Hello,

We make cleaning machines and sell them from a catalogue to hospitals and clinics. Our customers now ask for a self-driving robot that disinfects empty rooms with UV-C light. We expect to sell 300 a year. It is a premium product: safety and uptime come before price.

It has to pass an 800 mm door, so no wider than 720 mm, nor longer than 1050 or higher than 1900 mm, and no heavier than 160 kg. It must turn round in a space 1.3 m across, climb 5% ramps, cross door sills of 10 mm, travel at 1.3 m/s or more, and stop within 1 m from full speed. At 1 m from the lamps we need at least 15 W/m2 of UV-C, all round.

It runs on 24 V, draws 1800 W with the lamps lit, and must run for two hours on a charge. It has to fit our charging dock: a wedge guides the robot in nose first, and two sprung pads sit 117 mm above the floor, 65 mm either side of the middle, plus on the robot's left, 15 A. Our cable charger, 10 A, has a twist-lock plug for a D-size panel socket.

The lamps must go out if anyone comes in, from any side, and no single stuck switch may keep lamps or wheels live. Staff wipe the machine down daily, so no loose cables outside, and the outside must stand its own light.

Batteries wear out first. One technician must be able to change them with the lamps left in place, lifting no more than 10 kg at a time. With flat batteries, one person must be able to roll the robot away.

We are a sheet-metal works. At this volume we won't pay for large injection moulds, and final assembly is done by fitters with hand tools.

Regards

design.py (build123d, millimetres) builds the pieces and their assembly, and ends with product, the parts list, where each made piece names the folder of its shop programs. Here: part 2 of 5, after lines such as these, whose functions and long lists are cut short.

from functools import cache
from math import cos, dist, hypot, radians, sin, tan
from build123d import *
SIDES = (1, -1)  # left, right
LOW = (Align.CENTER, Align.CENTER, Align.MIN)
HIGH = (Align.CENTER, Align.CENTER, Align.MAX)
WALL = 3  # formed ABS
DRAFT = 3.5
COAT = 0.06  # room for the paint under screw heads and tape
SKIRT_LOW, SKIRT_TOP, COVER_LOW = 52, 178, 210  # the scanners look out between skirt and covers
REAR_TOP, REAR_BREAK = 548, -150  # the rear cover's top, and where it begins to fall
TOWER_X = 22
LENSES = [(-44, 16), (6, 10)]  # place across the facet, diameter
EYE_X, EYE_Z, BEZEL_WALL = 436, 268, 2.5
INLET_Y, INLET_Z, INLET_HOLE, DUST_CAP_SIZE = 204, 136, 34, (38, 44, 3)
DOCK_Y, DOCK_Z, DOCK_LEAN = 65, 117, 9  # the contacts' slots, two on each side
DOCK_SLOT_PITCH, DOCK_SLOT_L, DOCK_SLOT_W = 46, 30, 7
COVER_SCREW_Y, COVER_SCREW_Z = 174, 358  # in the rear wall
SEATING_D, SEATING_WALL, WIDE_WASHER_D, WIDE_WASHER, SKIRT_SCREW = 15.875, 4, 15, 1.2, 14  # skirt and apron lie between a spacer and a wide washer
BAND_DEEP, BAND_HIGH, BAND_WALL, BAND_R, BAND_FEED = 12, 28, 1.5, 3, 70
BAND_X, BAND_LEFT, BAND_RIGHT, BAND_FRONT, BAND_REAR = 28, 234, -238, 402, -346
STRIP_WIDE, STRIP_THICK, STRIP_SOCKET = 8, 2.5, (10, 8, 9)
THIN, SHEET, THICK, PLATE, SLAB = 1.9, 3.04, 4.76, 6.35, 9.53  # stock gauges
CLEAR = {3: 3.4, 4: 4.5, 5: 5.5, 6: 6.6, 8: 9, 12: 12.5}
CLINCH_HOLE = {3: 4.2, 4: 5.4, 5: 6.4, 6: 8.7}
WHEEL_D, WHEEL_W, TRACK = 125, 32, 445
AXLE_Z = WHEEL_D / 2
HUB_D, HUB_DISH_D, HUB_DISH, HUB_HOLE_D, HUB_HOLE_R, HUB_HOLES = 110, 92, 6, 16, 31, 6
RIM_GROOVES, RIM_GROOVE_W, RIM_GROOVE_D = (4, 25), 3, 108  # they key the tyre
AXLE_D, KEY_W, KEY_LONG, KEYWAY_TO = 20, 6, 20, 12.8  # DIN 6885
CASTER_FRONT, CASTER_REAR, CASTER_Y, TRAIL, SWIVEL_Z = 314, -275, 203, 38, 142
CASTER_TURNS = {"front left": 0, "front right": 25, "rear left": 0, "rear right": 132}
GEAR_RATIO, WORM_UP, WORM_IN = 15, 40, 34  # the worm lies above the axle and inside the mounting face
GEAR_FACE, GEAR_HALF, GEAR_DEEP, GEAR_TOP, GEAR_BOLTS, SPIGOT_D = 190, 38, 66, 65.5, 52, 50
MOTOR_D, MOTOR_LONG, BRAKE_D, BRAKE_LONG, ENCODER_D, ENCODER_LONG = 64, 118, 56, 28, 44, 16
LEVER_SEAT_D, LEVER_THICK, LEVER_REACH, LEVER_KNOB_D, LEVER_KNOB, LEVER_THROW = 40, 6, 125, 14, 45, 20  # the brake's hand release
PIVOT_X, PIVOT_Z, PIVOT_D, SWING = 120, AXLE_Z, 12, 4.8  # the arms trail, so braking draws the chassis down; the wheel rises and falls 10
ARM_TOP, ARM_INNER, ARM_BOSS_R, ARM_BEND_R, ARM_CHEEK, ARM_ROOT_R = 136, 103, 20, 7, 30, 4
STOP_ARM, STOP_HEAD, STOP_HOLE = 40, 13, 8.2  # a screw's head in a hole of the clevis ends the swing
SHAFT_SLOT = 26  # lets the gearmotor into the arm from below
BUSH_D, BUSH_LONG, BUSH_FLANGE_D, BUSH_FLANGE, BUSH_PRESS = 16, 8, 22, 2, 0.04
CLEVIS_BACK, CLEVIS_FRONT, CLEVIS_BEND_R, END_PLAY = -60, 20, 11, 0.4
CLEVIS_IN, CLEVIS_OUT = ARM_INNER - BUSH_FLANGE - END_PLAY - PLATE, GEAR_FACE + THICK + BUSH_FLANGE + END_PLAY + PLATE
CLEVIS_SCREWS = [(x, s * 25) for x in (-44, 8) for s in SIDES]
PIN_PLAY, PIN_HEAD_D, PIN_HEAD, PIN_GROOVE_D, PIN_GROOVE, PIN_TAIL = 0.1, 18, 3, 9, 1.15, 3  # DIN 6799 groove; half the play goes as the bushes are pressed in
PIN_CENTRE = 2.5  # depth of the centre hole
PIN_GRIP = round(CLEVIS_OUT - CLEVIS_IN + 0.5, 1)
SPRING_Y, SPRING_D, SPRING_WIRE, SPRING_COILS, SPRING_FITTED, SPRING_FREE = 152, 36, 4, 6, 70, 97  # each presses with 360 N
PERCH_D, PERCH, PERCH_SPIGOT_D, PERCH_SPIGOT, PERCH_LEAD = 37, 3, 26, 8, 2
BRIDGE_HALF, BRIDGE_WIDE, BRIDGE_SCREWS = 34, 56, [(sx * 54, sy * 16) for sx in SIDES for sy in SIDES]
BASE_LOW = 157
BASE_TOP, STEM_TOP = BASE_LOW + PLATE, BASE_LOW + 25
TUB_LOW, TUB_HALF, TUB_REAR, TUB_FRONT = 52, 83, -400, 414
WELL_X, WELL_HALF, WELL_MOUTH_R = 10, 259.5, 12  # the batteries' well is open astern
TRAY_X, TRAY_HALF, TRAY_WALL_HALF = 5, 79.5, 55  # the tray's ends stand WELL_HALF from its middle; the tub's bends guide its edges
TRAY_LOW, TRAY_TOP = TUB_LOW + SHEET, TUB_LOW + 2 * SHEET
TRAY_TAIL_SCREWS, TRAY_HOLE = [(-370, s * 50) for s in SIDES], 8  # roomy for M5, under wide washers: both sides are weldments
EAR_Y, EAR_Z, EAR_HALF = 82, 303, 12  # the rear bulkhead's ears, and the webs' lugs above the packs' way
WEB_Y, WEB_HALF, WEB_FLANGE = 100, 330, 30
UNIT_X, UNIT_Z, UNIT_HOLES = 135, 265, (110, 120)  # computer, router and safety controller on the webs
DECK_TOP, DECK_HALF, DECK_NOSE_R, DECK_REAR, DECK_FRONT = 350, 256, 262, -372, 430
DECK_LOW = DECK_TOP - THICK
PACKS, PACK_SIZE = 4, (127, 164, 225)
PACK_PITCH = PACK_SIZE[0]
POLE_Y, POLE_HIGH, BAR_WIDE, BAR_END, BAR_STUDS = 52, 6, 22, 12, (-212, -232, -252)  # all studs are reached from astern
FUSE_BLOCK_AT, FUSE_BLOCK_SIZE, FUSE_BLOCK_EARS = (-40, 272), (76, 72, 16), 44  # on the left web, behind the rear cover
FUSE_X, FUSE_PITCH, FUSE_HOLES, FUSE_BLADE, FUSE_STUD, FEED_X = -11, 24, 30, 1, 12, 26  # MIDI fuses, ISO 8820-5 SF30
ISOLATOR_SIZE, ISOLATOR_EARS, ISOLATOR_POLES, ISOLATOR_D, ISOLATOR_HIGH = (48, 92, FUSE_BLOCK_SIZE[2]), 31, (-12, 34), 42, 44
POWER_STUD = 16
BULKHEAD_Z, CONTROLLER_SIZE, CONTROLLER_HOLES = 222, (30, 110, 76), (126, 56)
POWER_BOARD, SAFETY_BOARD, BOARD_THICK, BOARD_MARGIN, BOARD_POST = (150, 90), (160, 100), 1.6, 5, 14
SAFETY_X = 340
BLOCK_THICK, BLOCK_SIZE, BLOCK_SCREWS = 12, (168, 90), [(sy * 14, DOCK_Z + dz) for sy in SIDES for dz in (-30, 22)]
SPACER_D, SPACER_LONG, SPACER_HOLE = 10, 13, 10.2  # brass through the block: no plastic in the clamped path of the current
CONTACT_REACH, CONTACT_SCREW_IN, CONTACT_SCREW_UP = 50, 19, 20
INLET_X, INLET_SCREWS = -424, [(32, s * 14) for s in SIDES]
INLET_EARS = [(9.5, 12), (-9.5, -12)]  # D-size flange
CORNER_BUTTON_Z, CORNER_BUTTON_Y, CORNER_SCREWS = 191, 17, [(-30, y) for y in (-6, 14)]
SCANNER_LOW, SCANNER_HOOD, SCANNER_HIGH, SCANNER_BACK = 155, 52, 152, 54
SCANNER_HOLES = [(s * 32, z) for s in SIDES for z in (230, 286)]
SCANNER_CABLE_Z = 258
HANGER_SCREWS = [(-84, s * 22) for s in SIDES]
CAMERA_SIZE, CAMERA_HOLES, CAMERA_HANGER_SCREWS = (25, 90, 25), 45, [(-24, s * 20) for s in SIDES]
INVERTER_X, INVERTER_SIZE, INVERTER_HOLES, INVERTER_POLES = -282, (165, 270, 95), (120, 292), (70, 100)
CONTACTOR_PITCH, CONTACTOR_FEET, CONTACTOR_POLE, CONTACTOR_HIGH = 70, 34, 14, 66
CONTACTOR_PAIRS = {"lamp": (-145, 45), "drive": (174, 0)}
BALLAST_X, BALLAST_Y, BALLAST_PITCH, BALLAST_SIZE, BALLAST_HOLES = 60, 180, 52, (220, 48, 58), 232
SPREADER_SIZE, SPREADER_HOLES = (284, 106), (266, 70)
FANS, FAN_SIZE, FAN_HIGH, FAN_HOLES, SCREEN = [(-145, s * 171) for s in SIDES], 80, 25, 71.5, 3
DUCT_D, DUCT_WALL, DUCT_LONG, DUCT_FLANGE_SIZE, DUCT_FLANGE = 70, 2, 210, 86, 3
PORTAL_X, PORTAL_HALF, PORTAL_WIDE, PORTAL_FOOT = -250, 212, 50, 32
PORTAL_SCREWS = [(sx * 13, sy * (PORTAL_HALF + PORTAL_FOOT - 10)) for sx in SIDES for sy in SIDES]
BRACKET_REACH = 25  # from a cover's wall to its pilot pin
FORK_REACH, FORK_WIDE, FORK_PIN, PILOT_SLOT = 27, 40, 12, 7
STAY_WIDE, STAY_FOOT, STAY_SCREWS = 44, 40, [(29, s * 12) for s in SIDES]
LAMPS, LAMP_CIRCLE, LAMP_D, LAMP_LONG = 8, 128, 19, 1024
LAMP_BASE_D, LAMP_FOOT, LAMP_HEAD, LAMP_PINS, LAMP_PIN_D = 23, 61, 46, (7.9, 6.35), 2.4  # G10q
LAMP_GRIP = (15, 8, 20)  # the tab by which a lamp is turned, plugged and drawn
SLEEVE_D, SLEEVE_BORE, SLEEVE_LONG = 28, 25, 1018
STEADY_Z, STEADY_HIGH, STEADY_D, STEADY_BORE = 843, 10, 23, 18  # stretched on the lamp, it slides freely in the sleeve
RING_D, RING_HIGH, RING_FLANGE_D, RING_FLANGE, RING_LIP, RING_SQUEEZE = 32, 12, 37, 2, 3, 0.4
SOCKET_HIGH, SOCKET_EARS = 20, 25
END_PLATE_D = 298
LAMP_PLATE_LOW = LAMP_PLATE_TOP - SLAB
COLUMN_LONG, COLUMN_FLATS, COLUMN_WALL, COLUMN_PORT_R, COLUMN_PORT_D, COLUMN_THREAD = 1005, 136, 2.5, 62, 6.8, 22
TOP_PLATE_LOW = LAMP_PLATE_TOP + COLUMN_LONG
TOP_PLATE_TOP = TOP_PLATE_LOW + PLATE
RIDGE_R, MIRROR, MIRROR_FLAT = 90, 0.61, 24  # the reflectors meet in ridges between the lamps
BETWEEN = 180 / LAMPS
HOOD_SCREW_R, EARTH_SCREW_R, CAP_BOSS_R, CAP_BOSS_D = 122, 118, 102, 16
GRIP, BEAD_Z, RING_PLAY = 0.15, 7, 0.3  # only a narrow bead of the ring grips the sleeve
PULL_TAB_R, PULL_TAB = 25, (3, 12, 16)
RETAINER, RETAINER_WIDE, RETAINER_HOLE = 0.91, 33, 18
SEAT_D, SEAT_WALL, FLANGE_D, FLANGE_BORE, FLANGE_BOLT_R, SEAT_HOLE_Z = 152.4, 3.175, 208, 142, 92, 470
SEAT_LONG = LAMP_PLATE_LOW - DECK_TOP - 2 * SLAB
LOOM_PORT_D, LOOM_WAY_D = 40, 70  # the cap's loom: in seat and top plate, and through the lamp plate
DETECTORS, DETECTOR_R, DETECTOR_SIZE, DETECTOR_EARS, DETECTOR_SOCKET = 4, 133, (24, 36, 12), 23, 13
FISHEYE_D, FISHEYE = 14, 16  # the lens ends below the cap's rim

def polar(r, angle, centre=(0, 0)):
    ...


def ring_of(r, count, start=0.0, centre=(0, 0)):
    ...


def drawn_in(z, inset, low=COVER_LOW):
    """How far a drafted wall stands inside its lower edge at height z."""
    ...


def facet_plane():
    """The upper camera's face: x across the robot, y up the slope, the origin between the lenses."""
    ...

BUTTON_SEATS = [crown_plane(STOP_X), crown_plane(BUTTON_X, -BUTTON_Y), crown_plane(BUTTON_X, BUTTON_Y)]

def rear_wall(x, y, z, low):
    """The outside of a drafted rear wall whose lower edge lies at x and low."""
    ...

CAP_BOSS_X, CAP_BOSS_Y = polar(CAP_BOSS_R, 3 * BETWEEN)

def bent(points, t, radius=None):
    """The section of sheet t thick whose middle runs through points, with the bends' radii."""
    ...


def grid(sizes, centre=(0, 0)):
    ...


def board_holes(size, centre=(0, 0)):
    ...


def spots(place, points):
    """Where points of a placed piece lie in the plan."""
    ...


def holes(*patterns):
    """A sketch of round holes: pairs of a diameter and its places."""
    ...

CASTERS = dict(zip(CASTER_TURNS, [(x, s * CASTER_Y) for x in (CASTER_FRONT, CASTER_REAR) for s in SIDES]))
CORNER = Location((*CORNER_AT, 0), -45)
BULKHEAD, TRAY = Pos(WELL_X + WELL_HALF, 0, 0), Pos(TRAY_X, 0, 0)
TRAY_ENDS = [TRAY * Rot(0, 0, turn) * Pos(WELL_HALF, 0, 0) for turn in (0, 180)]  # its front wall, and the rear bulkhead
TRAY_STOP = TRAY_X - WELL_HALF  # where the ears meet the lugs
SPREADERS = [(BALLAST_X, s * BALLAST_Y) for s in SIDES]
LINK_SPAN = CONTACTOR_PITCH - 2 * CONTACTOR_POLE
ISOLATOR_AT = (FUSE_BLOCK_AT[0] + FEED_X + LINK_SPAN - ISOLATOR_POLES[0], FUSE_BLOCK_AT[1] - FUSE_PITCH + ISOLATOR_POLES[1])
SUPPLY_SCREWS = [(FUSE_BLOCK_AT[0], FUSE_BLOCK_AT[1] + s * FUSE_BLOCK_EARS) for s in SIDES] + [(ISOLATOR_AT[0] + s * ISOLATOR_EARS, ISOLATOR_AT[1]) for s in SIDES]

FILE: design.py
def make_busbar():
    rear, front = BAR_STUDS[-1] - BAR_END, (PACKS - 1) / 2 * PACK_PITCH + BAR_END
    with BuildPart() as bar:
        with BuildSketch():
            with Locations(((rear + front) / 2, 0)):
                RectangleRounded(front - rear, BAR_WIDE, 4)
            with GridLocations(PACK_PITCH, 0, PACKS, 1):
                SlotCenterToCenter(2, CLEAR[6], mode=Mode.SUBTRACT)
            add(holes((6, [(x, 0) for x in BAR_STUDS])), mode=Mode.SUBTRACT)
        extrude(amount=SHEET)
    return bar.part


def make_contactor_link():
    with BuildPart() as link:
        with BuildSketch():
            SlotCenterToCenter(LINK_SPAN, BAR_WIDE)
            with GridLocations(LINK_SPAN, 0, 2, 1):
                Circle(CLEAR[8] / 2, mode=Mode.SUBTRACT)
        extrude(amount=SHEET)
    return link.part


CONTACTS = [Location((TUB_FRONT + SHEET + BLOCK_THICK, s * DOCK_Y, DOCK_Z), (turn - s * DOCK_LEAN, 0, 0)) for s, turn in zip(SIDES, (0, 180))]
CONTACT_SCREWS = [tuple((place * Pos(0, -CONTACT_SCREW_IN, side * s * CONTACT_SCREW_UP)).position)[1:] for side, place in zip(SIDES, CONTACTS) for s in SIDES]
TERMINALS = CONTACT_SCREWS[::2]  # the upper ones
BLOCK_HOLES = {CLEAR[5]: BLOCK_SCREWS + CONTACT_SCREWS[1::2], SPACER_HOLE: TERMINALS}


def make_contact_block():
    with BuildPart() as block:
        with BuildSketch(Plane.YZ):
            with Locations((0, DOCK_Z)):
                RectangleRounded(*BLOCK_SIZE, 8)
            add(holes(*BLOCK_HOLES.items()), mode=Mode.SUBTRACT)
        extrude(amount=BLOCK_THICK)
    return block.part


def make_dock_contact():
    """Its foot lies on x = 0; two tongues stand out of the apron's slots, to meet the dock's sprung pad."""
    tongue = DOCK_SLOT_L - 2
    with BuildPart() as contact:
        extrude(bent([(SHEET / 2, -CONTACT_SCREW_IN - 9), (SHEET / 2, 0), (CONTACT_REACH, 0)], SHEET), (DOCK_SLOT_PITCH + tongue) / 2, both=True)
        with Locations((CONTACT_REACH, 0, 0)):
            Box(34, 10, DOCK_SLOT_PITCH - tongue, mode=Mode.SUBTRACT)
        fillet(contact.edges().filter_by(Axis.Y).group_by(Axis.X)[-1], 4)
        extrude(Plane.YZ * holes((CLEAR[5], [(-CONTACT_SCREW_IN, s * CONTACT_SCREW_UP) for s in SIDES])), SHEET, mode=Mode.SUBTRACT)
    return contact.part


def make_inlet_bracket():
    z = BASE_TOP + SHEET / 2
    with BuildPart() as bracket:
        extrude(Plane.XZ * bent([(SHEET / 2, INLET_Z - 22), (SHEET / 2, z), (42, z)], SHEET), 23, both=True)
        extrude(Plane.YZ * holes((24, [(0, INLET_Z)]), (3, [(y, INLET_Z + z) for y, z in INLET_EARS])), SHEET, mode=Mode.SUBTRACT)
        with Locations(*[(x, y, BASE_TOP + SHEET) for x, y in INLET_SCREWS]):
            Hole(CLEAR[5] / 2)
    return bracket.part


def make_scanner_hanger():
    x, z = -SCANNER_BACK - THICK / 2, DECK_LOW - THICK / 2
    with BuildPart() as hanger:
        extrude(Plane.XZ * bent([(x, SCANNER_HOLES[0][1] - 12), (x, z), (-98, z)], THICK), 41, both=True)
        with BuildSketch(Plane.YZ):
            add(holes((CLEAR[5], SCANNER_HOLES)))
            with Locations((0, SCANNER_CABLE_Z)):
                RectangleRounded(48, 28, 10)
        extrude(amount=-70, mode=Mode.SUBTRACT)
        with Locations(*[(x, y, DECK_LOW) for x, y in HANGER_SCREWS]):
            Hole(CLINCH_HOLE[5] / 2)
    return hanger.part


def make_camera_hanger():
    z = DECK_LOW - THIN / 2
    with BuildPart() as hanger:
        extrude(Plane.XZ * bent([(-THIN / 2, EYE_Z - 12), (-THIN / 2, z), (-36, z)], THIN), 32, both=True)
        extrude(Plane.YZ * holes((CLEAR[3], [(s * CAMERA_HOLES / 2, EYE_Z) for s in SIDES])), -THIN, mode=Mode.SUBTRACT)
        with Locations(*[(x, y, DECK_LOW) for x, y in CAMERA_HANGER_SCREWS]):
            Hole(CLINCH_HOLE[5] / 2)
    return hanger.part


def make_portal():
    """Spans the inverter; the rear cover's top lies on it."""
    low, top = DECK_TOP + THICK / 2, REAR_TOP - WALL - THICK / 2
    half = [(PORTAL_HALF + PORTAL_FOOT, low), (PORTAL_HALF, low), (PORTAL_HALF, top)]
    with BuildPart() as portal:
        extrude(Plane.YZ * bent(half + [(-y, z) for y, z in half[::-1]], THICK), PORTAL_WIDE / 2, both=True)
        extrude(holes((CLEAR[6], PORTAL_SCREWS)), REAR_TOP, mode=Mode.SUBTRACT)
    return portal.part


def wall_angle(foot, wide):
    """Bonded inside a cover, whose wall passes through the origin; its foot stands on the deck."""
    lean, x = tan(radians(DRAFT)), -SHEET / 2 / cos(radians(DRAFT))
    with BuildPart() as angle:
        extrude(Plane.XZ * bent([(-foot, SHEET / 2), (x - lean * SHEET / 2, SHEET / 2), (x - lean * 40, 40)], SHEET, 4), wide / 2, both=True)
    return angle.part


def make_cover_bracket():
    """It drops over a pilot pin."""
    with BuildPart() as bracket:
        add(wall_angle(BRACKET_REACH + 10, 20))
        with Locations((-BRACKET_REACH, 0, SHEET)):
            Hole(PILOT_SLOT / 2)
    return bracket.part


def make_cover_fork():
    """It slides onto a pilot pin from astern; a notch in each edge suits it to both sides."""
    with BuildPart() as fork_:
        add(wall_angle(FORK_REACH + 9, FORK_WIDE))
        with BuildSketch():
            with Locations(*[(-FORK_REACH, s * FORK_WIDE / 2) for s in SIDES]):
                SlotCenterToCenter(FORK_WIDE - 2 * FORK_PIN + 4, PILOT_SLOT, rotation=90)
                RegularPolygon(PILOT_SLOT / 2 + 2, 4)
        extrude(amount=SHEET, mode=Mode.SUBTRACT)
    return fork_.part


def make_cover_stay():
    """Hangs under the deck's rear edge, and takes a screw of the rear cover at x = 0."""
    z, top = DECK_LOW - SHEET / 2, COVER_SCREW_Z + 11
    x_at = lambda high: drawn_in(high, SHEET / 2, COVER_SCREW_Z)
    with BuildPart() as stay:
        extrude(Plane.XZ * bent([(STAY_FOOT, z), (x_at(z), z), (x_at(top), top)], SHEET), STAY_WIDE / 2, both=True)
        with Locations(*[(x, y, DECK_LOW) for x, y in STAY_SCREWS]):
            Hole(CLINCH_HOLE[5] / 2)
        with BuildSketch(rear_wall(-drawn_in(0, WALL, 0), 0, COVER_SCREW_Z, COVER_SCREW_Z)):
            Circle(CLINCH_HOLE[5] / 2)
        extrude(amount=-8, mode=Mode.SUBTRACT)
    return stay.part


def make_duct():
    """Leads a fan's warm air out under the base plate; room air comes in by the scanners' slot, past batteries and computer."""
    with BuildPart() as duct:
        Cylinder(DUCT_D / 2, DUCT_LONG, align=HIGH)
        Hole(DUCT_D / 2 - DUCT_WALL)
    return duct.part


def make_duct_flange():
    with BuildPart() as flange:
        with BuildSketch():
            RectangleRounded(DUCT_FLANGE_SIZE, DUCT_FLANGE_SIZE, 6)
            add(holes((DUCT_D + 0.2, [(0, 0)]), (CLEAR[4], grid((FAN_HOLES, FAN_HOLES)))), mode=Mode.SUBTRACT)
        extrude(amount=DUCT_FLANGE)
    return flange.part


def make_heat_spreader():
    with BuildPart() as spreader:
        with BuildSketch():
            RectangleRounded(*SPREADER_SIZE, 6)
            add(holes((CLEAR[5], grid(SPREADER_HOLES)), (4, grid((BALLAST_HOLES, BALLAST_PITCH)))), mode=Mode.SUBTRACT)
        extrude(amount=PLATE)
    return spreader.part


def board(size):
    with BuildPart() as bare:
        with BuildSketch():
            Rectangle(*size)
            add(holes((3.2, board_holes(size))), mode=Mode.SUBTRACT)
        extrude(amount=BOARD_THICK)
    return bare.part


def make_power_board():
    return board(POWER_BOARD)


def make_safety_board():
    return board(SAFETY_BOARD)


# ---------------------------------------------------------------- drive wheels and their suspension
@cache
def make_left_swing_arm():
    inner, outer, z = ARM_INNER + THICK / 2, GEAR_FACE + THICK / 2, ARM_TOP + THICK / 2
    front, boss, low, cheek = PIVOT_X + ARM_BOSS_R, PIVOT_Z - ARM_BOSS_R, AXLE_Z - GEAR_HALF, PIVOT_X - ARM_CHEEK
    with BuildPart() as arm:
        extrude(Plane.YZ.offset(-GEAR_HALF) * bent([(inner, boss), (inner, z), (outer, z), (outer, low)], THICK, ARM_BEND_R), front + GEAR_HALF)
        with BuildSketch(Plane.XZ) as side:
            Polygon((-GEAR_HALF, 160), (-GEAR_HALF, low), (GEAR_HALF, low), (75, boss), (front, boss), (front, 160), align=None)
            fillet(side.vertices().filter_by(lambda v: v.Y < 100), 10)
            add(holes((BUSH_D, [(PIVOT_X, PIVOT_Z)]), (STOP_HOLE, [(PIVOT_X - STOP_ARM, PIVOT_Z)]), (SPIGOT_D + 0.3, [(0, AXLE_Z)]),
                      (CLEAR[8], grid((GEAR_BOLTS, GEAR_BOLTS), (0, AXLE_Z)))), mode=Mode.SUBTRACT)
            Rectangle(SHAFT_SLOT, AXLE_Z, align=(Align.CENTER, Align.MIN), mode=Mode.SUBTRACT)
        extrude(amount=-250, mode=Mode.INTERSECT)
        with BuildSketch() as cut:  # the inner cheek is only as long as the pivot needs, and rounded at its root
            Polygon((-50, 90), (cheek, 90), (cheek, 118), (cheek - 32, 128), (-50, 128), align=None)
            fillet(cut.vertices().group_by(Axis.X)[-1].sort_by(Axis.Y)[-1], ARM_ROOT_R)
        extrude(amount=160, mode=Mode.SUBTRACT)
        with Locations((0, SPRING_Y, ARM_TOP + THICK)):
            Hole(CLEAR[6] / 2)
    return arm.part


def make_right_swing_arm():
    return mirror(make_left_swing_arm(), Plane.XZ)


def make_clevis():
    y, z = (CLEVIS_OUT - CLEVIS_IN - PLATE) / 2, BASE_LOW - PLATE / 2
    low = PIVOT_Z - ARM_BOSS_R
    with BuildPart() as clevis:
        extrude(Plane.YZ.offset(CLEVIS_BACK) * bent([(-y, low), (-y, z), (y, z), (y, low)], PLATE, CLEVIS_BEND_R), CLEVIS_FRONT - CLEVIS_BACK)
        fillet(clevis.edges().filter_by(Axis.Y).group_by(Axis.Z)[0], 10)
        extrude(Plane.XZ * holes((PIVOT_D, [(0, PIVOT_Z)]), (round(STOP_HEAD + 2 * STOP_ARM * sin(radians(SWING)), 1), [(-STOP_ARM, PIVOT_Z)])), 60, both=True, mode=Mode.SUBTRACT)
        with Locations(*[(x, y, BASE_LOW) for x, y in CLEVIS_SCREWS]):
            Hole(3)
    return clevis.part


def turned(profile):
    """A solid of revolution about z, from (radius, z) corners."""
    with BuildPart() as piece:
        with BuildSketch(Plane.XZ):
            Polygon(*profile, align=None)
        revolve(axis=Axis.Z)
    return piece.part


PIN_LONG = PIN_GRIP + PIN_GROOVE + PIN_TAIL
EDGE = 0.5  # lead-in of turned pieces


def make_pivot_pin():
    with BuildPart() as pin:
        Cylinder((PIVOT_D - PIN_PLAY) / 2, PIN_LONG, align=LOW)
        Cylinder(PIN_HEAD_D / 2, PIN_HEAD, align=HIGH)
        chamfer(pin.edges().group_by(Axis.Z)[-1], EDGE)
        with BuildSketch(Plane.XY.offset(PIN_GRIP)):
            Circle(PIVOT_D)
            Circle(PIN_GROOVE_D / 2, mode=Mode.SUBTRACT)
        extrude(amount=PIN_GROOVE, mode=Mode.SUBTRACT)
        with Locations((0, 0, PIN_LONG)):
            Cone(0, PIN_CENTRE * tan(radians(30)), PIN_CENTRE, align=HIGH, mode=Mode.SUBTRACT)
    return pin.part


def make_pivot_bush():
    with BuildPart() as bush:
        Cylinder((BUSH_D + BUSH_PRESS) / 2, BUSH_LONG, align=LOW)
        Cylinder(BUSH_FLANGE_D / 2, BUSH_FLANGE, align=HIGH)
        Hole(PIVOT_D / 2)
        chamfer(bush.edges().group_by(Axis.Z)[-1], EDGE)
    return bush.part


def make_spring_perch():
    with BuildPart() as perch:
        Cylinder(PERCH_D / 2, PERCH, align=LOW)
        Cylinder(PERCH_SPIGOT_D / 2, PERCH + PERCH_SPIGOT, align=LOW)
        chamfer(perch.edges().group_by(Axis.Z)[-1], PERCH_LEAD)
        Hole(3)
    return perch.part


def make_wheel_spring():  # the room that its coils take
    with BuildPart() as spring:
        Cylinder(SPRING_D / 2, SPRING_FITTED, align=LOW)
        Hole(SPRING_D / 2 - SPRING_WIRE)
    return spring.part


SPRING_LOW = ARM_TOP + THICK + PERCH
BRIDGE_UNDER = SPRING_LOW + SPRING_FITTED + PERCH


def make_spring_bridge():
    half = [(BRIDGE_SCREWS[0][0] + 10, BASE_TOP + SHEET / 2), (BRIDGE_HALF, BASE_TOP + SHEET / 2), (BRIDGE_HALF, BRIDGE_UNDER + SHEET / 2)]
    with BuildPart() as bridge:
        extrude(Plane.XZ * bent(half + [(-x, z) for x, z in half[::-1]], SHEET), BRIDGE_WIDE / 2, both=True)
        extrude(holes((CLEAR[6], [(0, 0)]), (7.5, BRIDGE_SCREWS)), 250, mode=Mode.SUBTRACT)
    return bridge.part


def rim_grooves():
    with BuildSketch(Plane.XZ) as grooves:
        with Locations(*[(RIM_GROOVE_D / 2, z) for z in RIM_GROOVES]):
            Rectangle((HUB_D - RIM_GROOVE_D) / 2, RIM_GROOVE_W, align=Align.MIN)
    return grooves.sketch


def make_wheel_hub():
    """z = 0 bears on the shaft's shoulder."""
    with BuildPart() as hub:
        Cylinder(HUB_D / 2, WHEEL_W, align=LOW)
        with Locations((0, 0, WHEEL_W)):
            CounterBoreHole(AXLE_D / 2, HUB_DISH_D / 2, HUB_DISH)
        chamfer(hub.edges().filter_by(GeomType.CIRCLE).group_by(SortBy.RADIUS)[0], EDGE)
        revolve(rim_grooves(), Axis.Z, mode=Mode.SUBTRACT)
        with PolarLocations(HUB_HOLE_R, HUB_HOLES, 180 / HUB_HOLES):
            Hole(HUB_HOLE_D / 2)
        Box(KEYWAY_TO, KEY_W, WHEEL_W, align=(Align.MIN, Align.CENTER, Align.MIN), mode=Mode.SUBTRACT)
    return hub.part


def make_tyre():
    with BuildPart() as tyre:
        with BuildSketch(Plane.XZ) as section:
            with BuildLine():
                crown = ThreePointArc((WHEEL_D / 2 - 1.5, 0), (WHEEL_D / 2, WHEEL_W / 2), (WHEEL_D / 2 - 1.5, WHEEL_W))
                Polyline(crown @ 1, (HUB_D / 2, WHEEL_W), (HUB_D / 2, 0), crown @ 0)
            make_face()
            fillet(section.vertices().group_by(Axis.X)[-1], 2)
        revolve(axis=Axis.Z)
        revolve(rim_grooves(), Axis.Z)
    return tyre.part


# ---------------------------------------------------------------- tower
COLUMN_PORTS = ring_of(COLUMN_PORT_R, 4, BETWEEN)
LAMP_TURNS = [Rot(0, 0, 360 * k / LAMPS) for k in range(LAMPS)]
SOCKET_SCREWS = [p for turn in LAMP_TURNS for p in spots(turn, [(LAMP_CIRCLE, s * SOCKET_EARS) for s in SIDES])]
HOOD_SCREWS = ring_of(HOOD_SCREW_R, 4, BETWEEN)
EARTH_SCREW = polar(EARTH_SCREW_R, 180 - BETWEEN)
RETAINER_TURNS = [turn * Rot(0, 0, BETWEEN) for turn in LAMP_TURNS[::2]]
RETAINER_SCREWS = [p for turn in RETAINER_TURNS for p in spots(turn, [(LAMP_CIRCLE, 0)])]
CAP_SCREWS = grid((2 * CAP_BOSS_X, 2 * CAP_BOSS_Y))
DETECTOR_SEATS = [Rot(0, 0, 3 * BETWEEN + 360 * k / DETECTORS) * Pos(DETECTOR_R, 0, 0) for k in range(DETECTORS)]
DETECTOR_SCREWS = [p for seat in DETECTOR_SEATS for p in spots(seat, [(0, s * DETECTOR_EARS) for s in SIDES])]


def make_seat_flange():  # the same at both ends of the seat: clear holes to the deck, threads for the lamp plate
    with BuildPart() as flange:
        with BuildSketch():
            Circle(FLANGE_D / 2)
            add(holes((FLANGE_BORE, [(0, 0)]), (8, ring_of(FLANGE_BOLT_R, LAMPS)), (CLEAR[8], ring_of(FLANGE_BOLT_R, LAMPS, BETWEEN))), mode=Mode.SUBTRACT)
        extrude(amount=SLAB)
    return flange.part


def make_seat_tube():
    with BuildPart() as tube:
        Cylinder(SEAT_D / 2, SEAT_LONG, align=LOW)
        Hole(SEAT_D / 2 - SEAT_WALL)
        extrude(Plane.YZ * holes((LOOM_PORT_D, [(0, SEAT_HOLE_Z - DECK_TOP - SLAB)])), SEAT_D, mode=Mode.SUBTRACT)
    return tube.part


def make_lamp_plate():
    with BuildPart() as plate:
        with BuildSketch():
            Circle(END_PLATE_D / 2)
            add(holes((RING_D, ring_of(LAMP_CIRCLE, LAMPS)), (CLEAR[8], COLUMN_PORTS), (LOOM_WAY_D, [(0, 0)]), (5, [*HOOD_SCREWS, EARTH_SCREW]), (3, SOCKET_SCREWS)), mode=Mode.SUBTRACT)
        extrude(amount=SLAB)
        with Locations(*[(x, y, SLAB) for x, y in ring_of(FLANGE_BOLT_R, LAMPS)]):
            CounterSinkHole(CLEAR[8] / 2, 9, counter_sink_angle=90)  # ISO 10642
    return plate.part


def make_top_plate():
    with BuildPart() as plate:
        with BuildSketch():
            Circle(END_PLATE_D / 2)
            add(holes((RING_D, ring_of(LAMP_CIRCLE, LAMPS)), (CLEAR[8], COLUMN_PORTS), (LOOM_PORT_D, [(0, 0)]), (6, RETAINER_SCREWS),
                      (CLEAR[5], CAP_SCREWS), (FISHEYE_D + 1, DETECTOR_SEATS), (3, DETECTOR_SCREWS)), mode=Mode.SUBTRACT)
        extrude(amount=PLATE)
    return plate.part


def column_section():
    with BuildSketch() as bore:
        RegularPolygon(COLUMN_FLATS / 2 - COLUMN_WALL, LAMPS, major_radius=False, rotation=BETWEEN)
        with PolarLocations(COLUMN_PORT_R + 10, len(COLUMN_PORTS), BETWEEN):
            SlotCenterToCenter(20, 14, mode=Mode.SUBTRACT)
    with BuildSketch() as section:
        RegularPolygon(COLUMN_FLATS / 2, LAMPS, major_radius=False, rotation=BETWEEN)
        fillet(section.vertices(), 4)
        add(bore.sketch, mode=Mode.SUBTRACT)
        add(holes((COLUMN_PORT_D, COLUMN_PORTS)), mode=Mode.SUBTRACT)
    return section.sketch


def make_column():
    with BuildPart() as column:
        extrude(column_section(), COLUMN_LONG)
        with Locations(*[(x, y, z) for x, y in COLUMN_PORTS for z in (0, COLUMN_LONG)]):
            Cylinder(4, 2 * COLUMN_THREAD, mode=Mode.SUBTRACT)
    return column.part


def make_reflector():
    """The trough behind one lamp; z is the tower's axis."""
    x = COLUMN_FLATS / 2 + MIRROR / 2
    tip = polar(RIDGE_R, BETWEEN - 0.4)
    with BuildPart() as reflector:
        extrude(bent([(tip[0], -tip[1]), (x, -MIRROR_FLAT / 2), (x, MIRROR_FLAT / 2), tip], MIRROR), COLUMN_LONG - 1)
    return reflector.part


def make_sleeve_ring():
    """Its bead grips the quartz sleeve; its lip carries the sleeve's end and guides the lamp's base."""
    lip, bore, bead = LAMP_BASE_D / 2 + RING_PLAY, SLEEVE_D / 2 + RING_PLAY, SLEEVE_D / 2 - GRIP
    return turned([(lip, 0), (RING_FLANGE_D / 2, 0), (RING_FLANGE_D / 2, RING_FLANGE), (RING_D / 2, RING_FLANGE), (RING_D / 2 - 0.1, RING_HIGH), (bore + 0.1, RING_HIGH),
                   (bore, BEAD_Z + 1.5), (bead, BEAD_Z + 0.5), (bead, BEAD_Z - 0.5), (bore, BEAD_Z - 1.5), (bore, RING_LIP), (lip, RING_LIP)])


def make_top_ring():
    thick, wide, high = PULL_TAB
    with BuildPart() as ring_:
        add(make_sleeve_ring())
        with Locations((-PULL_TAB_R, 0, 0)):
            Box(PULL_TAB_R - RING_D / 2, wide, RING_FLANGE, align=(Align.MIN, Align.CENTER, Align.MIN))
            Box(thick, wide, high, align=(Align.MIN, Align.CENTER, Align.MAX))
        fillet(ring_.edges().filter_by(Axis.X).group_by(Axis.Z)[0], 4)
    return ring_.part


def make_steady_ring():
    with BuildPart() as ring:
        Cylinder(STEADY_D / 2, STEADY_HIGH, align=LOW)
        Hole(STEADY_BORE / 2)
    return ring.part


def make_lamp_retainer():
    """A leaf that holds two lamps and their rings down; z is the tower's axis."""
    lamps = [polar(LAMP_CIRCLE, s * BETWEEN) for s in SIDES]
    with BuildPart() as retainer:
        with BuildSketch():
            SlotArc(Edge.make_three_point_arc(lamps[0], (LAMP_CIRCLE, 0), lamps[1]), RETAINER_WIDE)
            add(holes((RETAINER_HOLE, lamps), (CLEAR[6], [(LAMP_CIRCLE, 0)])), mode=Mode.SUBTRACT)
        extrude(amount=RETAINER)
    return retainer.part


# ---------------------------------------------------------------- bought: gearmotor
# Its origin is where the axle leaves the mounting face; the motor's parts are drawn along their own z.
@cache
def make_left_gearbox():
    with BuildPart() as case:
        with BuildSketch(Plane.XZ):
            with Locations((0, 1 - GEAR_HALF)):
                RectangleRounded(2 * GEAR_HALF, GEAR_TOP + GEAR_HALF - 1, 8, align=(Align.CENTER, Align.MIN))
        extrude(amount=GEAR_DEEP)
        with BuildSketch(Plane.XZ):
            Circle(SPIGOT_D / 2)
        extrude(amount=-4)
        with BuildSketch():  # seats of the seal and both bearings, and the wheel's room
            Polygon((0, 4), (0, -63), (18, -63), (18, -62), (23.5, -62), (23.5, -47), (32, -47), (32, -21), (23.5, -21), (23.5, -6), (19, -6), (19, 4), align=None)
        revolve(axis=Axis.Y, mode=Mode.SUBTRACT)
        extrude(Plane.YZ.offset(4 - GEAR_HALF) * holes((10.1, [(-WORM_IN, WORM_UP)])), 2 * GEAR_HALF, mode=Mode.SUBTRACT)
        extrude(Plane.YZ * holes((22, [(-WORM_IN, WORM_UP)])), 22.2, both=True, mode=Mode.SUBTRACT)
        extrude(Plane.XZ * holes((8, grid((GEAR_BOLTS, GEAR_BOLTS)))), 16, mode=Mode.SUBTRACT)
    return case.part


def make_right_gearbox():
    return mirror(make_left_gearbox(), Plane.XZ)


SHOULDER = (TRACK - WHEEL_W) / 2 - GEAR_FACE
AXLE_END = SHOULDER + WHEEL_W - HUB_DISH - 0.5
KEY_AT = (SHOULDER + AXLE_END) / 2


def make_key():
    with BuildPart() as key:
        with BuildSketch(Plane.YZ.offset(AXLE_D / 2 - 3.5)):
            with Locations((0, KEY_AT)):
                SlotOverall(KEY_LONG, KEY_W, rotation=90)
        extrude(amount=KEY_W)
    return key.part


def make_output_shaft():
    # with the worm wheel, whose teeth aren't drawn
    r = AXLE_D / 2 - 0.01
    with BuildPart() as shaft:
        add(turned([(0, -62), (12.5, -62), (12.5, -50), (15, -50), (15, -44), (30.8, -44), (30.8, -24), (15, -24), (15, -18), (12.5, -18), (12.5, SHOULDER),
                    (r, SHOULDER), (r, AXLE_END - EDGE), (r - EDGE, AXLE_END), (4, AXLE_END), (4, AXLE_END - 18), (0, AXLE_END - 18)]))
        add(make_key(), mode=Mode.SUBTRACT)
    return shaft.part

def ring(bore, d, high):
    return turned([(bore / 2, 0), (d / 2, 0), (d / 2, high), (bore / 2, high)])


def make_worm():
    return turned([(0, -71), (5, -71), (5, -60), (9, -60), (9, -16), (5, -16), (5, 0), (0, 0)])


def make_motor_stator():
    r, end = MOTOR_D / 2, MOTOR_LONG
    return turned([(5.05, 0), (24, 0), (24, 5), (r, 5), (r, end), (5.05, end), (5.05, end - 10), (22.5, end - 10), (22.5, 12), (5.05, 12)])


def make_motor_rotor():
    end = MOTOR_LONG + BRAKE_LONG + 10
    return turned([(0, 0), (5, 0), (5, 16), (22, 16), (22, 88), (12, 88), (12, 104), (5, 104), (5, end), (0, end)])


def make_brake():
    seat = BRAKE_LONG - LEVER_THICK - 0.2
    return turned([(5.05, 0), (BRAKE_D / 2, 0), (BRAKE_D / 2, seat), (LEVER_SEAT_D / 2, seat), (LEVER_SEAT_D / 2, BRAKE_LONG), (5.05, BRAKE_LONG)])


def make_brake_lever():
    """Pushed down through the wheel arch, it lifts the brake and stays there, so that the robot can be rolled without power."""
    with BuildPart() as lever:
        with BuildSketch():
            Circle(BRAKE_D / 2)
            with Locations((LEVER_REACH / 2, 0)):
                SlotCenterToCenter(LEVER_REACH, LEVER_KNOB_D + 2)
            Circle(LEVER_SEAT_D / 2 + 0.05, mode=Mode.SUBTRACT)
        extrude(amount=LEVER_THICK)
        with Locations((LEVER_REACH, 0, LEVER_THICK)):
            Cylinder(LEVER_KNOB_D / 2, LEVER_KNOB, align=LOW)
        fillet(lever.edges().group_by(Axis.Z)[-1], 3)
    return lever.part


def make_encoder():
    return turned([(5.5, 0), (ENCODER_D / 2, 0), (ENCODER_D / 2, ENCODER_LONG), (0, ENCODER_LONG), (0, 12), (5.5, 12)])


# ---------------------------------------------------------------- bought: caster; the origin is on the floor under the swivel
def make_caster_stem():
    return turned([(0, 134), (10, 134), (10, 150), (20, 150), (20, BASE_LOW), (6, BASE_LOW), (6, STEM_TOP), (0, STEM_TOP)])


def make_caster_fork():
    axle = [(-TRAIL, AXLE_Z)]
    with BuildPart() as fork:
        with BuildSketch(Plane.XZ) as leg:  # the legs sweep from the head down to the axle
            with BuildLine():
                front = ThreePointArc((22, 136), (0, 100), (-TRAIL + 22, AXLE_Z - 22))
                back = ThreePointArc((-TRAIL - 22, AXLE_Z - 22), (-46, 100), (-20, 136))
                Line(front @ 1, back @ 0)
                Line(back @ 1, front @ 0)
            make_face()
            fillet(leg.vertices().group_by(Axis.Y)[0], 20)
            fillet(leg.vertices().group_by(Axis.Y)[-1], 6)
        extrude(amount=WHEEL_W / 2 + 7, both=True)
        fillet(fork.edges().filter_by(Axis.Y, reverse=True), 4)
        extrude(Plane.XZ * holes((84, axle)), WHEEL_W / 2 + 2.5, both=True)  # thread guards
        with Locations((0, 0, 122)):
            Cylinder(24, 27.8, align=LOW)
        extrude(Plane.XZ * holes((WHEEL_D + 6, axle)), WHEEL_W / 2 + 0.3, both=True, mode=Mode.SUBTRACT)
        extrude(Plane.XZ * holes((12, axle)), WHEEL_W / 2 + 1, both=True)
        with Locations((0, 0, 133.8)):
            Cylinder(10.05, 20, align=LOW, mode=Mode.SUBTRACT)
    return fork.part


def make_caster_wheel():
    half = [(6.05, WHEEL_W / 2), (44, WHEEL_W / 2), (46, WHEEL_W / 2 - 3), (50, WHEEL_W / 2 - 3), (52, WHEEL_W / 2), (WHEEL_D / 2, WHEEL_W / 2)]
    with BuildPart() as wheel:
        add(turned([(r, -z) for r, z in half] + half[::-1]))
        fillet(wheel.edges().filter_by(GeomType.CIRCLE).group_by(SortBy.RADIUS)[-1], 8)
    return wheel.part


# ---------------------------------------------------------------- bought: sensors and controls
def make_scanner():
    """It hangs head down and looks toward +x."""
    with BuildPart() as body:
        with BuildSketch(Plane.XY.offset(SCANNER_LOW + SCANNER_HOOD)):
            Circle(51)
            RectangleRounded(SCANNER_BACK, 101, 6, align=(Align.MAX, Align.CENTER))
        extrude(amount=SCANNER_HIGH - SCANNER_HOOD)
        extrude(Plane.YZ.offset(-SCANNER_BACK) * holes((5, SCANNER_HOLES)), 10, mode=Mode.SUBTRACT)
    return body.part


def make_scanner_window():
    return turned([(0, 0), (45, 0), (47, 2), (47, 12), (45, 14), (38, SCANNER_HOOD), (0, SCANNER_HOOD)])


def make_nose_camera():
    deep, wide, high = CAMERA_SIZE
    with BuildPart() as camera:
        with BuildSketch(Plane.YZ):
            RectangleRounded(wide, high, 7)
        extrude(amount=deep)
        extrude(Plane.YZ * holes((3, [(s * CAMERA_HOLES / 2, 0) for s in SIDES])), 6, mode=Mode.SUBTRACT)
    return camera.part


def make_collar_camera():
    """z = 0 lies against the inside of the facet."""
    with BuildPart() as camera:
        with BuildSketch():
            RectangleRounded(106, 20, 3)
        extrude(amount=-10)
        extrude(holes(*[(d - 1, [(across, 0)]) for across, d in LENSES]), WALL)
    return camera.part


def make_person_detector():
    """Its fisheye hangs through the top plate, and sees from the robot's side up to the level, over half a turn."""
    with BuildPart() as detector:
        add(eared(DETECTOR_SIZE, (0, DETECTOR_EARS), 3))
        Cylinder(FISHEYE_D / 2, FISHEYE, align=HIGH)
        fillet(detector.edges().group_by(Axis.Z)[0], 5)
    return detector.part


BUTTON_DEEP = 30


def make_button():
    return turned([(0, -BUTTON_DEEP), (9, -BUTTON_DEEP), (9, -16), (11, -16), (11, 0), (13.5, 0), (12.5, 2), (9.5, 2), (9, 1.4), (0, 1.8)])


def make_stop_switch():
    return turned([(0, -BUTTON_DEEP), (10.5, -BUTTON_DEEP), (10.5, -16), (11, -16), (11, 0), (15, 0), (14, 8), (6.05, 8), (6.05, -8), (0, -8)])


def make_stop_button():
    with BuildPart() as button:
        add(turned([(0, -4), (6, -4), (6, 12), (10, 12), (15, 19), (15, 27), (0, 28)]))
        fillet(button.edges().filter_by(GeomType.CIRCLE).sort_by(Axis.Z)[-1], 3)
    return button.part


def make_main_switch():
    with BuildPart() as switch:
        Box(19.2, 22, 18, align=HIGH)
        Box(23, 25, 2, align=LOW)
        with BuildSketch(Plane.YZ):
            Polygon((-9, 2), (9, 2), (9, 5), (0, 3), (-9, 3), align=None)
            for s in SIDES:  # the catches
                with Locations((s * 11, -SHEET - 0.1)):
                    Polygon((0, -7), (0.7, 0), (-0.7, 0), align=None)
        extrude(amount=7, both=True)
    return switch.part


def make_charging_socket():
    with BuildPart() as socket:
        with BuildSketch():
            RectangleRounded(26, 31, 3.5)
            add(holes((3.2, [(y, -z) for y, z in INLET_EARS])), mode=Mode.SUBTRACT)
        extrude(amount=1)
        Cylinder(11.8, 26, align=HIGH)
        with Locations((0, 0, -16)):
            add(ring(11, 20, 17), mode=Mode.SUBTRACT)
    return socket.part


def block(long, wide, high, r=3):
    with BuildPart() as box:
        with BuildSketch():
            RectangleRounded(long, wide, r)
        extrude(amount=high)
    return box.part


def eared(size, ear, screw):
    """A case with two ears, 3 thick: one at ear, and one opposite."""
    with BuildPart() as case:
        add(block(*size))
        with BuildSketch():
            SlotCenterPoint((0, 0), ear, 3 * screw)
        extrude(amount=3)
        with Locations(ear, (-ear[0], -ear[1])):
            Hole(CLEAR[screw] / 2)
    return case.part


def make_dust_cap():
    with BuildPart() as cap:
        add(block(*DUST_CAP_SIZE, 9))
        fillet(cap.edges().group_by(Axis.Z)[-1], 1.5)
        with BuildSketch():
            Circle(INLET_HOLE / 2 + 0.1)
            Circle(INLET_HOLE / 2 - 2, mode=Mode.SUBTRACT)
        extrude(amount=-WALL)
    return cap.part


def led_strip(long):
    with BuildPart() as strip:
        Box(long - 20, STRIP_WIDE, STRIP_THICK, align=LOW)
        with GridLocations(long - 2 * BAND_FEED, 0, 2, 1):
            Box(*STRIP_SOCKET, align=LOW)
    return strip.part


def footed(size, pattern, screw, foot=3):
    """A case on a foot plate with four holes."""
    with BuildPart() as case:
        add(block(*size))
        add(block(pattern[0] + 14, pattern[1] + 14, foot))
        with Locations(*grid(pattern)):
            Hole(CLEAR[screw] / 2)
    return case.part


def finned(size, pattern, screw, fins):
    with BuildPart() as case:
        add(footed(size, pattern, screw))
        with Locations((0, 0, size[2])):
            with GridLocations(8, 0, fins, 1):
                Box(4, size[1] - 10, 8, mode=Mode.SUBTRACT)
    return case.part


COMPUTER_SIZE, ROUTER_SIZE, GUARD_SIZE = (150, 104, 46), (120, 104, 30), (120, 104, 45)


def make_computer():
    return finned(COMPUTER_SIZE, UNIT_HOLES, 4, 16)


def make_router():
    return footed(ROUTER_SIZE, UNIT_HOLES, 4)


def make_safety_controller():
    return footed(GUARD_SIZE, UNIT_HOLES, 4)


def make_motor_controller():
    deep, wide, high = CONTROLLER_SIZE
    return footed((wide, high, deep), CONTROLLER_HOLES, 4)


# ---------------------------------------------------------------- bought: power
def make_battery():
    with BuildPart() as pack:
        add(block(*PACK_SIZE, 8))
        with Locations(*[(0, s * POLE_Y, PACK_SIZE[2] + POLE_HIGH) for s in SIDES]):
            Cylinder(10, POLE_HIGH, align=HIGH)
            Hole(3, 12)
    return pack.part


FUSE_WAYS = [(FUSE_X, k * FUSE_PITCH) for k in (-1, 0, 1)]  # lamps, drives, logic
FUSE_STUDS = {s: [(x + s * FUSE_HOLES / 2, y) for x, y in FUSE_WAYS] for s in SIDES}  # on the common bar (1), and to the loads (-1)
FEED_STUD = (FEED_X, FUSE_PITCH)
ISOLATOR_STUDS = [(ISOLATOR_POLES[0], s * ISOLATOR_POLES[1]) for s in SIDES]  # to the fuses, from the batteries


def make_fuse_block():
    """Each load's stud stands alone in the insulating base: only its fuse joins it to the common bar."""
    with BuildPart() as holder:
        add(eared(FUSE_BLOCK_SIZE, (0, FUSE_BLOCK_EARS), 4))
        top = Plane.XY.offset(FUSE_BLOCK_SIZE[2])
        extrude(top * holes((5, FUSE_STUDS[1] + FUSE_STUDS[-1])), FUSE_STUD)
        extrude(top * holes((8, [FEED_STUD])), POWER_STUD)
    return holder.part


def make_fuse():
    with BuildPart() as fuse:
        add(block(FUSE_HOLES + 11, 12, FUSE_BLADE, 2))
        add(block(13, 12, 8, 1))
        with GridLocations(FUSE_HOLES, 0, 2, 1):
            Hole(CLEAR[5] / 2)
    return fuse.part


def make_battery_switch():
    with BuildPart() as switch:
        add(eared(ISOLATOR_SIZE, (ISOLATOR_EARS, 0), 4))
        Cylinder(ISOLATOR_D / 2, ISOLATOR_HIGH, align=LOW)
        extrude(Plane.XY.offset(ISOLATOR_SIZE[2]) * holes((8, ISOLATOR_STUDS)), POWER_STUD)
        with Locations((0, 0, ISOLATOR_HIGH)):
            Hole(6.05, 12)
    return switch.part


def make_battery_knob():
    with BuildPart() as knob:
        Cylinder(ISOLATOR_D / 2 - 1, 5, align=LOW)
        add(block(10, ISOLATOR_D - 4, 22, 4))
        Cylinder(6, 12, align=HIGH)
    return knob.part


def insulating_cap(bore, deep):
    return turned([(bore / 2, 0), (bore / 2 + 1.5, 0), (bore / 2 + 1.5, deep), (bore / 2, deep + 1.5), (0, deep + 1.5), (0, deep), (bore / 2, deep)])


def make_inverter():
    with BuildPart() as inverter:
        add(finned(INVERTER_SIZE, INVERTER_HOLES, 5, 12))
        with Locations((INVERTER_POLES[0], 0, CONTACTOR_HIGH - 6)):  # the ledge of the battery studs
            Box(36, INVERTER_SIZE[1], 50, align=LOW, mode=Mode.SUBTRACT)
            with GridLocations(0, 2 * INVERTER_POLES[1], 1, 2):
                Cylinder(9, 6, align=LOW)
                Cylinder(4, 22, align=LOW)
    return inverter.part


def make_contactor():
    with BuildPart() as contactor:
        with BuildSketch():
            SlotCenterToCenter(2 * CONTACTOR_FEET, 14)
        extrude(amount=5)
        with GridLocations(2 * CONTACTOR_FEET, 0, 2, 1):
            Hole(CLEAR[5] / 2)
        Cylinder(27, CONTACTOR_HIGH - 6, align=LOW)
        Box(36, 2, CONTACTOR_HIGH + 2, align=LOW)
        with GridLocations(0, 2 * CONTACTOR_POLE, 1, 2):
            Cylinder(9, CONTACTOR_HIGH, align=LOW)
            Cylinder(4, CONTACTOR_HIGH + 16, align=LOW)
    return contactor.part


def make_ballast():
    with BuildPart() as ballast:
        add(block(*BALLAST_SIZE))
        add(block(BALLAST_HOLES + 12, 30, 3))
        with GridLocations(BALLAST_HOLES, 0, 2, 1):
            Hole(CLEAR[4] / 2)
    return ballast.part


def make_fan():  # frame and impeller as one
    with BuildPart() as fan:
        add(block(FAN_SIZE, FAN_SIZE, FAN_HIGH, 4))
        Hole(FAN_SIZE / 2 - 2)
        with GridLocations(FAN_HOLES, FAN_HOLES, 2, 2):
            Hole(CLEAR[4] / 2)
        with PolarLocations(0, 2, 45, 180):
            Box(FAN_SIZE, 4, 3, align=LOW)
        Cylinder(16, FAN_HIGH - 2, align=LOW)
        with Locations((0, 0, 13)):
            with PolarLocations(24, 7):
                Box(22, 1.2, 18, rotation=(40, 0, 0))
    return fan.part


def make_dust_screen():  # its guard without the mesh
    with BuildPart() as screen:
        add(block(FAN_SIZE, FAN_SIZE, SCREEN, 4))
        with GridLocations(FAN_HOLES, FAN_HOLES, 2, 2):
            Hole(CLEAR[4] / 2)
        with GridLocations(8, 8, 8, 8):
            Box(7, 7, 10, mode=Mode.SUBTRACT)
    return screen.part


def grommet(d, wall, lip=4):
    r = d / 2
    return turned([(r - 3, -2), (r + lip, -2), (r + lip, 0), (r, 0), (r, wall), (r + lip, wall), (r + lip, wall + 2), (r - 3, wall + 2)])


def make_tie_mount():
    with BuildPart() as mount:
        add(block(20, 20, 1.5, 2))
        Box(10, 8, 5, align=LOW)
        with Locations((0, 0, 1.5)):
            Box(5.5, 8, 2, align=LOW, mode=Mode.SUBTRACT)
    return mount.part


# ---------------------------------------------------------------- bought: lamps
def make_lamp_foot():
    with BuildPart() as foot:
        Cylinder(LAMP_BASE_D / 2, LAMP_FOOT, align=LOW)
        with GridLocations(*LAMP_PINS, 2, 2):
            Cylinder(LAMP_PIN_D / 2, 7, align=HIGH)
    return foot.part


def make_lamp_head():
    with BuildPart() as head:
        Cylinder(LAMP_BASE_D / 2, LAMP_HEAD, align=LOW)
        chamfer(head.edges().group_by(Axis.Z)[-1], 1)
        with Locations((0, 0, LAMP_HEAD)):  # the tab lies as the pins do
            add(block(*LAMP_GRIP, 2))
        extrude(Plane.XZ * holes((6, [(0, LAMP_HEAD + LAMP_GRIP[2] - 7)])), LAMP_GRIP[1], both=True, mode=Mode.SUBTRACT)
    return head.part


def make_lamp_socket():
    with BuildPart() as socket:
        Cylinder(20.5, SOCKET_HIGH, align=HIGH)
        with BuildSketch():
            SlotCenterToCenter(2 * SOCKET_EARS, 10, rotation=90)
        extrude(amount=-4)
        Cylinder(RING_FLANGE_D / 2 + 1, RING_FLANGE - RING_SQUEEZE, align=HIGH, mode=Mode.SUBTRACT)
        with GridLocations(0, 2 * SOCKET_EARS, 1, 2):
            Hole(CLEAR[3] / 2)
        with Locations((0, 0, RING_SQUEEZE - RING_FLANGE)):
            with GridLocations(*LAMP_PINS, 2, 2):
                CounterSinkHole(LAMP_PIN_D / 2, 2.8, 8.4)
    return socket.part


# ---------------------------------------------------------------- standard parts
def screw(d, long, head, key, key_deep):
    """head: (radius, z) corners from the shank up to the top."""
    top = head[-1][1]
    with BuildPart() as piece:
        add(turned([(0, -long), (d * 0.4, -long), (d / 2, d * 0.1 - long), *head, (0, top)]))
        with BuildSketch(Plane.XY.offset(top)):
            RegularPolygon(key / 2, 6, major_radius=False)
        extrude(amount=-key_deep, mode=Mode.SUBTRACT)
    return piece.part


@cache
def cap_screw(d, long):  # ISO 4762
    head, key = {3: (5.5, 2.5), 4: (7, 3), 5: (8.5, 4), 6: (10, 5), 8: (13, 6)}[d]
    return screw(d, long, [(d / 2, 0), (head / 2, 0), (head / 2, d * 0.9), (head * 0.45, d)], key, d * 0.55)


@cache
def button_screw(d, long):  # ISO 7380
    head, high, key = {3: (5.7, 1.65, 2), 4: (7.6, 2.2, 2.5), 5: (9.5, 2.75, 3), 6: (10.5, 3.3, 4), 8: (14, 4.4, 5)}[d]
    return screw(d, long, [(d / 2, 0), (head / 2, 0), (head / 2, high * 0.15), (head * 0.44, high * 0.55), (key * 0.65, high)], key, high * 0.6)


def make_skirt_screw():  # screw and captive washer as one
    with BuildPart() as piece:
        Cylinder(WIDE_WASHER_D / 2, WIDE_WASHER, align=LOW)
        with Locations((0, 0, WIDE_WASHER)):
            add(button_screw(5, SKIRT_SCREW))
    return piece.part


def sunk_screw(long):  # ISO 10642 M8
    return screw(8, long, [(4, -4.96), (8.96, 0)], 5, 3.5)


@cache
def nut(d, flats, high, collar=0.0):
    with BuildPart() as piece:
        with BuildSketch():
            RegularPolygon(flats / 2, 6, major_radius=False)
        extrude(amount=high)
        if collar:
            Cylinder(flats * 0.46, high + collar, align=LOW)
        Hole(d / 2)
    return piece.part


def lock_nut(d):  # ISO 7040
    return nut(d, *{5: (8, 4.7, 1.5), 6: (10, 5.2, 1.8), 8: (13, 6.8, 2.4), 12: (18, 10.8, 3.6)}[d])


@cache
def clinch_nut(d):
    body, high = {4: (7.9, 2), 5: (8.7, 2), 6: (11, 4)}[d]
    return turned([(d / 2, -0.9), (CLINCH_HOLE[d] / 2, -0.9), (CLINCH_HOLE[d] / 2, 0), (body / 2, 0), (body / 2, high), (d / 2, high)])


def stud(long):  # self-clinching, M6
    return turned([(0, 0), (3, 0), (3, long - 0.6), (2.4, long), (0, long)])


def make_pivot_clip():  # DIN 6799 9
    with BuildPart() as clip:
        add(ring(PIN_GROOVE_D, 18.5, 1.1))
        Box(12, 7.6, 3, align=(Align.MIN, Align.CENTER, Align.CENTER), mode=Mode.SUBTRACT)
    return clip.part


# ---------------------------------------------------------------- where each copy stands
UP, DOWN, AHEAD, ASTERN, LEFT, RIGHT = (0, 0, 1), (0, 0, -1), (1, 0, 0), (-1, 0, 0), (0, 1, 0), (0, -1, 0)
OVER = Rot(180, 0, 0)


def facing(point, way):
    return Plane(point, (0, 1, 0) if way[0] else (1, 0, 0), way).location


def level(points, z, way=UP):
    return [facing((x, y, z), way) for x, y in points]


def within(places, inner):
    return [place * each for place in places for each in inner]


def on_left_web(x, z):
    return facing((x, WEB_Y + SHEET, z), LEFT)


def raised(places, *heights):
    return within(places, [Pos(0, 0, z) for z in heights])


TOWER = [Pos(TOWER_X, 0, 0)]
LAMP_AXES = within(within(TOWER, LAMP_TURNS), [Pos(LAMP_CIRCLE, 0, 0)])
LAMP_LOW = LAMP_PLATE_LOW - RING_FLANGE + RING_SQUEEZE
AXLES = [facing((0, s * GEAR_FACE, AXLE_Z), (0, s, 0)) for s in SIDES]
MOTORS = [facing((GEAR_HALF, s * (GEAR_FACE - WORM_IN), AXLE_Z + WORM_UP), AHEAD) for s in SIDES]
PINS = [facing((PIVOT_X, s * (CLEVIS_OUT + 0.2), PIVOT_Z), (0, -s, 0)) for s in SIDES]
SWIVELS = [Location((*CASTERS[name], 0), turn) for name, turn in CASTER_TURNS.items()]
CASTER_AXLES = within(SWIVELS, [facing((-TRAIL, 0, AXLE_Z), LEFT)])
PACK_X = [TRAY_X + (k - (PACKS - 1) / 2) * PACK_PITCH for k in range(PACKS)]
POLES = [(x, s * POLE_Y) for s in SIDES for x in PACK_X]
MINUS_STUDS, PLUS_STUD = [(TRAY_X + x, -POLE_Y) for x in BAR_STUDS], (TRAY_X + BAR_STUDS[-1], POLE_Y)  # returns of lamps, drives and logic
TRAY_FIXINGS = [facing((TRAY_STOP, s * EAR_Y, EAR_Z), ASTERN) for s in SIDES] + level(TRAY_TAIL_SCREWS, TRAY_LOW)  # where the two sheets meet
FUSE_BLOCK, ISOLATOR = on_left_web(*FUSE_BLOCK_AT), on_left_web(*ISOLATOR_AT)
STUDS_UP = FUSE_BLOCK_SIZE[2]
LINK_POLES = [(x, y + s * (CONTACTOR_PITCH / 2 - CONTACTOR_POLE)) for x, y in CONTACTOR_PAIRS.values() for s in (-1, 1)]
UNITS = [*[facing((WELL_X + s * UNIT_X, -WEB_Y - SHEET, UNIT_Z), RIGHT) for s in SIDES], on_left_web(WELL_X + UNIT_X, UNIT_Z)]  # computer, router, safety controller
CONTROLLER, POWER_WALL = within([BULKHEAD, TRAY_ENDS[1]], [facing((SHEET, 0, BULKHEAD_Z), AHEAD)])
POWER = POWER_WALL * Pos(0, 0, BOARD_POST - SHEET)
UNIT_FIXINGS = within(UNITS, level(grid(UNIT_HOLES), 0)) + [on_left_web(*p) for p in SUPPLY_SCREWS]
CONTROLLER_FIXINGS = within([CONTROLLER], level(grid(CONTROLLER_HOLES), 0))
SAFETY = Location((SAFETY_X, 0, DECK_LOW + BOARD_POST), 90)
BALLASTS = [(x, y + s * BALLAST_PITCH / 2) for x, y in SPREADERS for s in SIDES]
BAND_Z = SKIRT_TOP + COAT + BAND_HIGH / 2
SIDE_BANDS = [Location((BAND_X, BAND_LEFT, BAND_Z), 0), Location((BAND_X, BAND_RIGHT, BAND_Z), 180)]
END_BANDS = [Location((BAND_FRONT, 0, BAND_Z), -90), Location((BAND_REAR, 0, BAND_Z), 90)]
STRIP = Pos(0, (STRIP_WIDE + 1 - BAND_DEEP) / 2, BAND_WALL - BAND_HIGH / 2)
EYES = raised(within(TOWER, DETECTOR_SEATS), TOP_PLATE_TOP)
FAN_LOW = DECK_TOP + DUCT_FLANGE
HOOD_BUTTONS = [seat.location for seat in BUTTON_SEATS]
CORNER_BUTTONS = [CORNER * facing((0, s * CORNER_BUTTON_Y, CORNER_BUTTON_Z), AHEAD) for s in (-1, 1)]
BLOCK_FACE = TUB_FRONT + SHEET + BLOCK_THICK
FACET = facet_plane().offset(-WALL).location
DRIVES = [(1, "left", 1), (2, "right", -1)]  # number of the copies, name, side
# tie mounts: x, y, the cable's heading, and its diameter
TIES_UNDER_DECK = {"dock 1": (165, 182, 0, 10), "dock 2": (10, 200, -10, 10), "dock 3": (-145, 221, 0, 10), "dock 4": (-245, 195, 40, 10),
                   "main 1": (-145, -221, 0, 9), "main 2": (50, -172, 0, 8), "main 3": (170, -172, 0, 8), "rear data 1": (-165, -244, 0, 4), "rear data 2": (-50, -232, 20, 4),
                   "front data 1": (354, 60, 90, 4), "front data 2": (354, -60, 90, 4), "fans 1": (-235, -85, 0, 4),
                   "logic plus": (-235, 50, 35, 5), "lamp plus": (-140, 20, 90, 9)}
TIES_ON_DECK = {"coils 1": (-40, -115, 0, 7), "coils 2": (97, -115, 0, 7), "coils 3": (220, -105, 20, 7), "fans 2": (-94, 45, 90, 3), "corner": (335, -125, 40, 4)}
TIES_ON_BASE = {"left motor": (272, 156, 0, 8), "right motor": (272, -156, 0, 8), "band left": (-255, 175, 10, 3), "band right": (-270, -160, -30, 3), "band front": (330, -160, 40, 3)}
TIES_ON_WEBS, WEB_TIE_Z = {"drive plus": (-55, 150), "drive minus": (-130, 35, 200)}, 300  # x inside the left and the right web, beside the tray's way
TIES = {**{name: ("Deck-1", Location((x, y, DECK_LOW), turn) * OVER, d) for name, (x, y, turn, d) in TIES_UNDER_DECK.items()},
        **{name: ("Deck-1", Location((x, y, DECK_TOP), turn), d) for name, (x, y, turn, d) in TIES_ON_DECK.items()},
        **{name: ("Base plate-1", Location((x, y, BASE_TOP), turn), d) for name, (x, y, turn, d) in TIES_ON_BASE.items()},
        "inlet": ("Base plate-1", Location((-345, 180, BASE_LOW), -40) * OVER, 6), "switch": ("Tub-1", Pos(328, -12, TUB_LOW + SHEET) * Rot(0, 0, 90), 4),
        **{f"{name} {k}": (web, facing((x, s * WEB_Y, WEB_TIE_Z), (0, -s, 0)), 5)
           for web, s, (name, places) in zip(("Web-1", "Web-2"), SIDES, TIES_ON_WEBS.items()) for k, x in enumerate(places, 1)},
        "column": ("Column-1", facing((TOWER_X + COLUMN_WALL - COLUMN_FLATS / 2, 0, TOP_PLATE_LOW - 90), AHEAD) * Rot(0, 0, 90), 10),
        **{f"eye {k}": ("Top plate-1", eye * Pos(-63, DETECTOR_SOCKET, 0), 4) for k, eye in enumerate(EYES, 1)}}
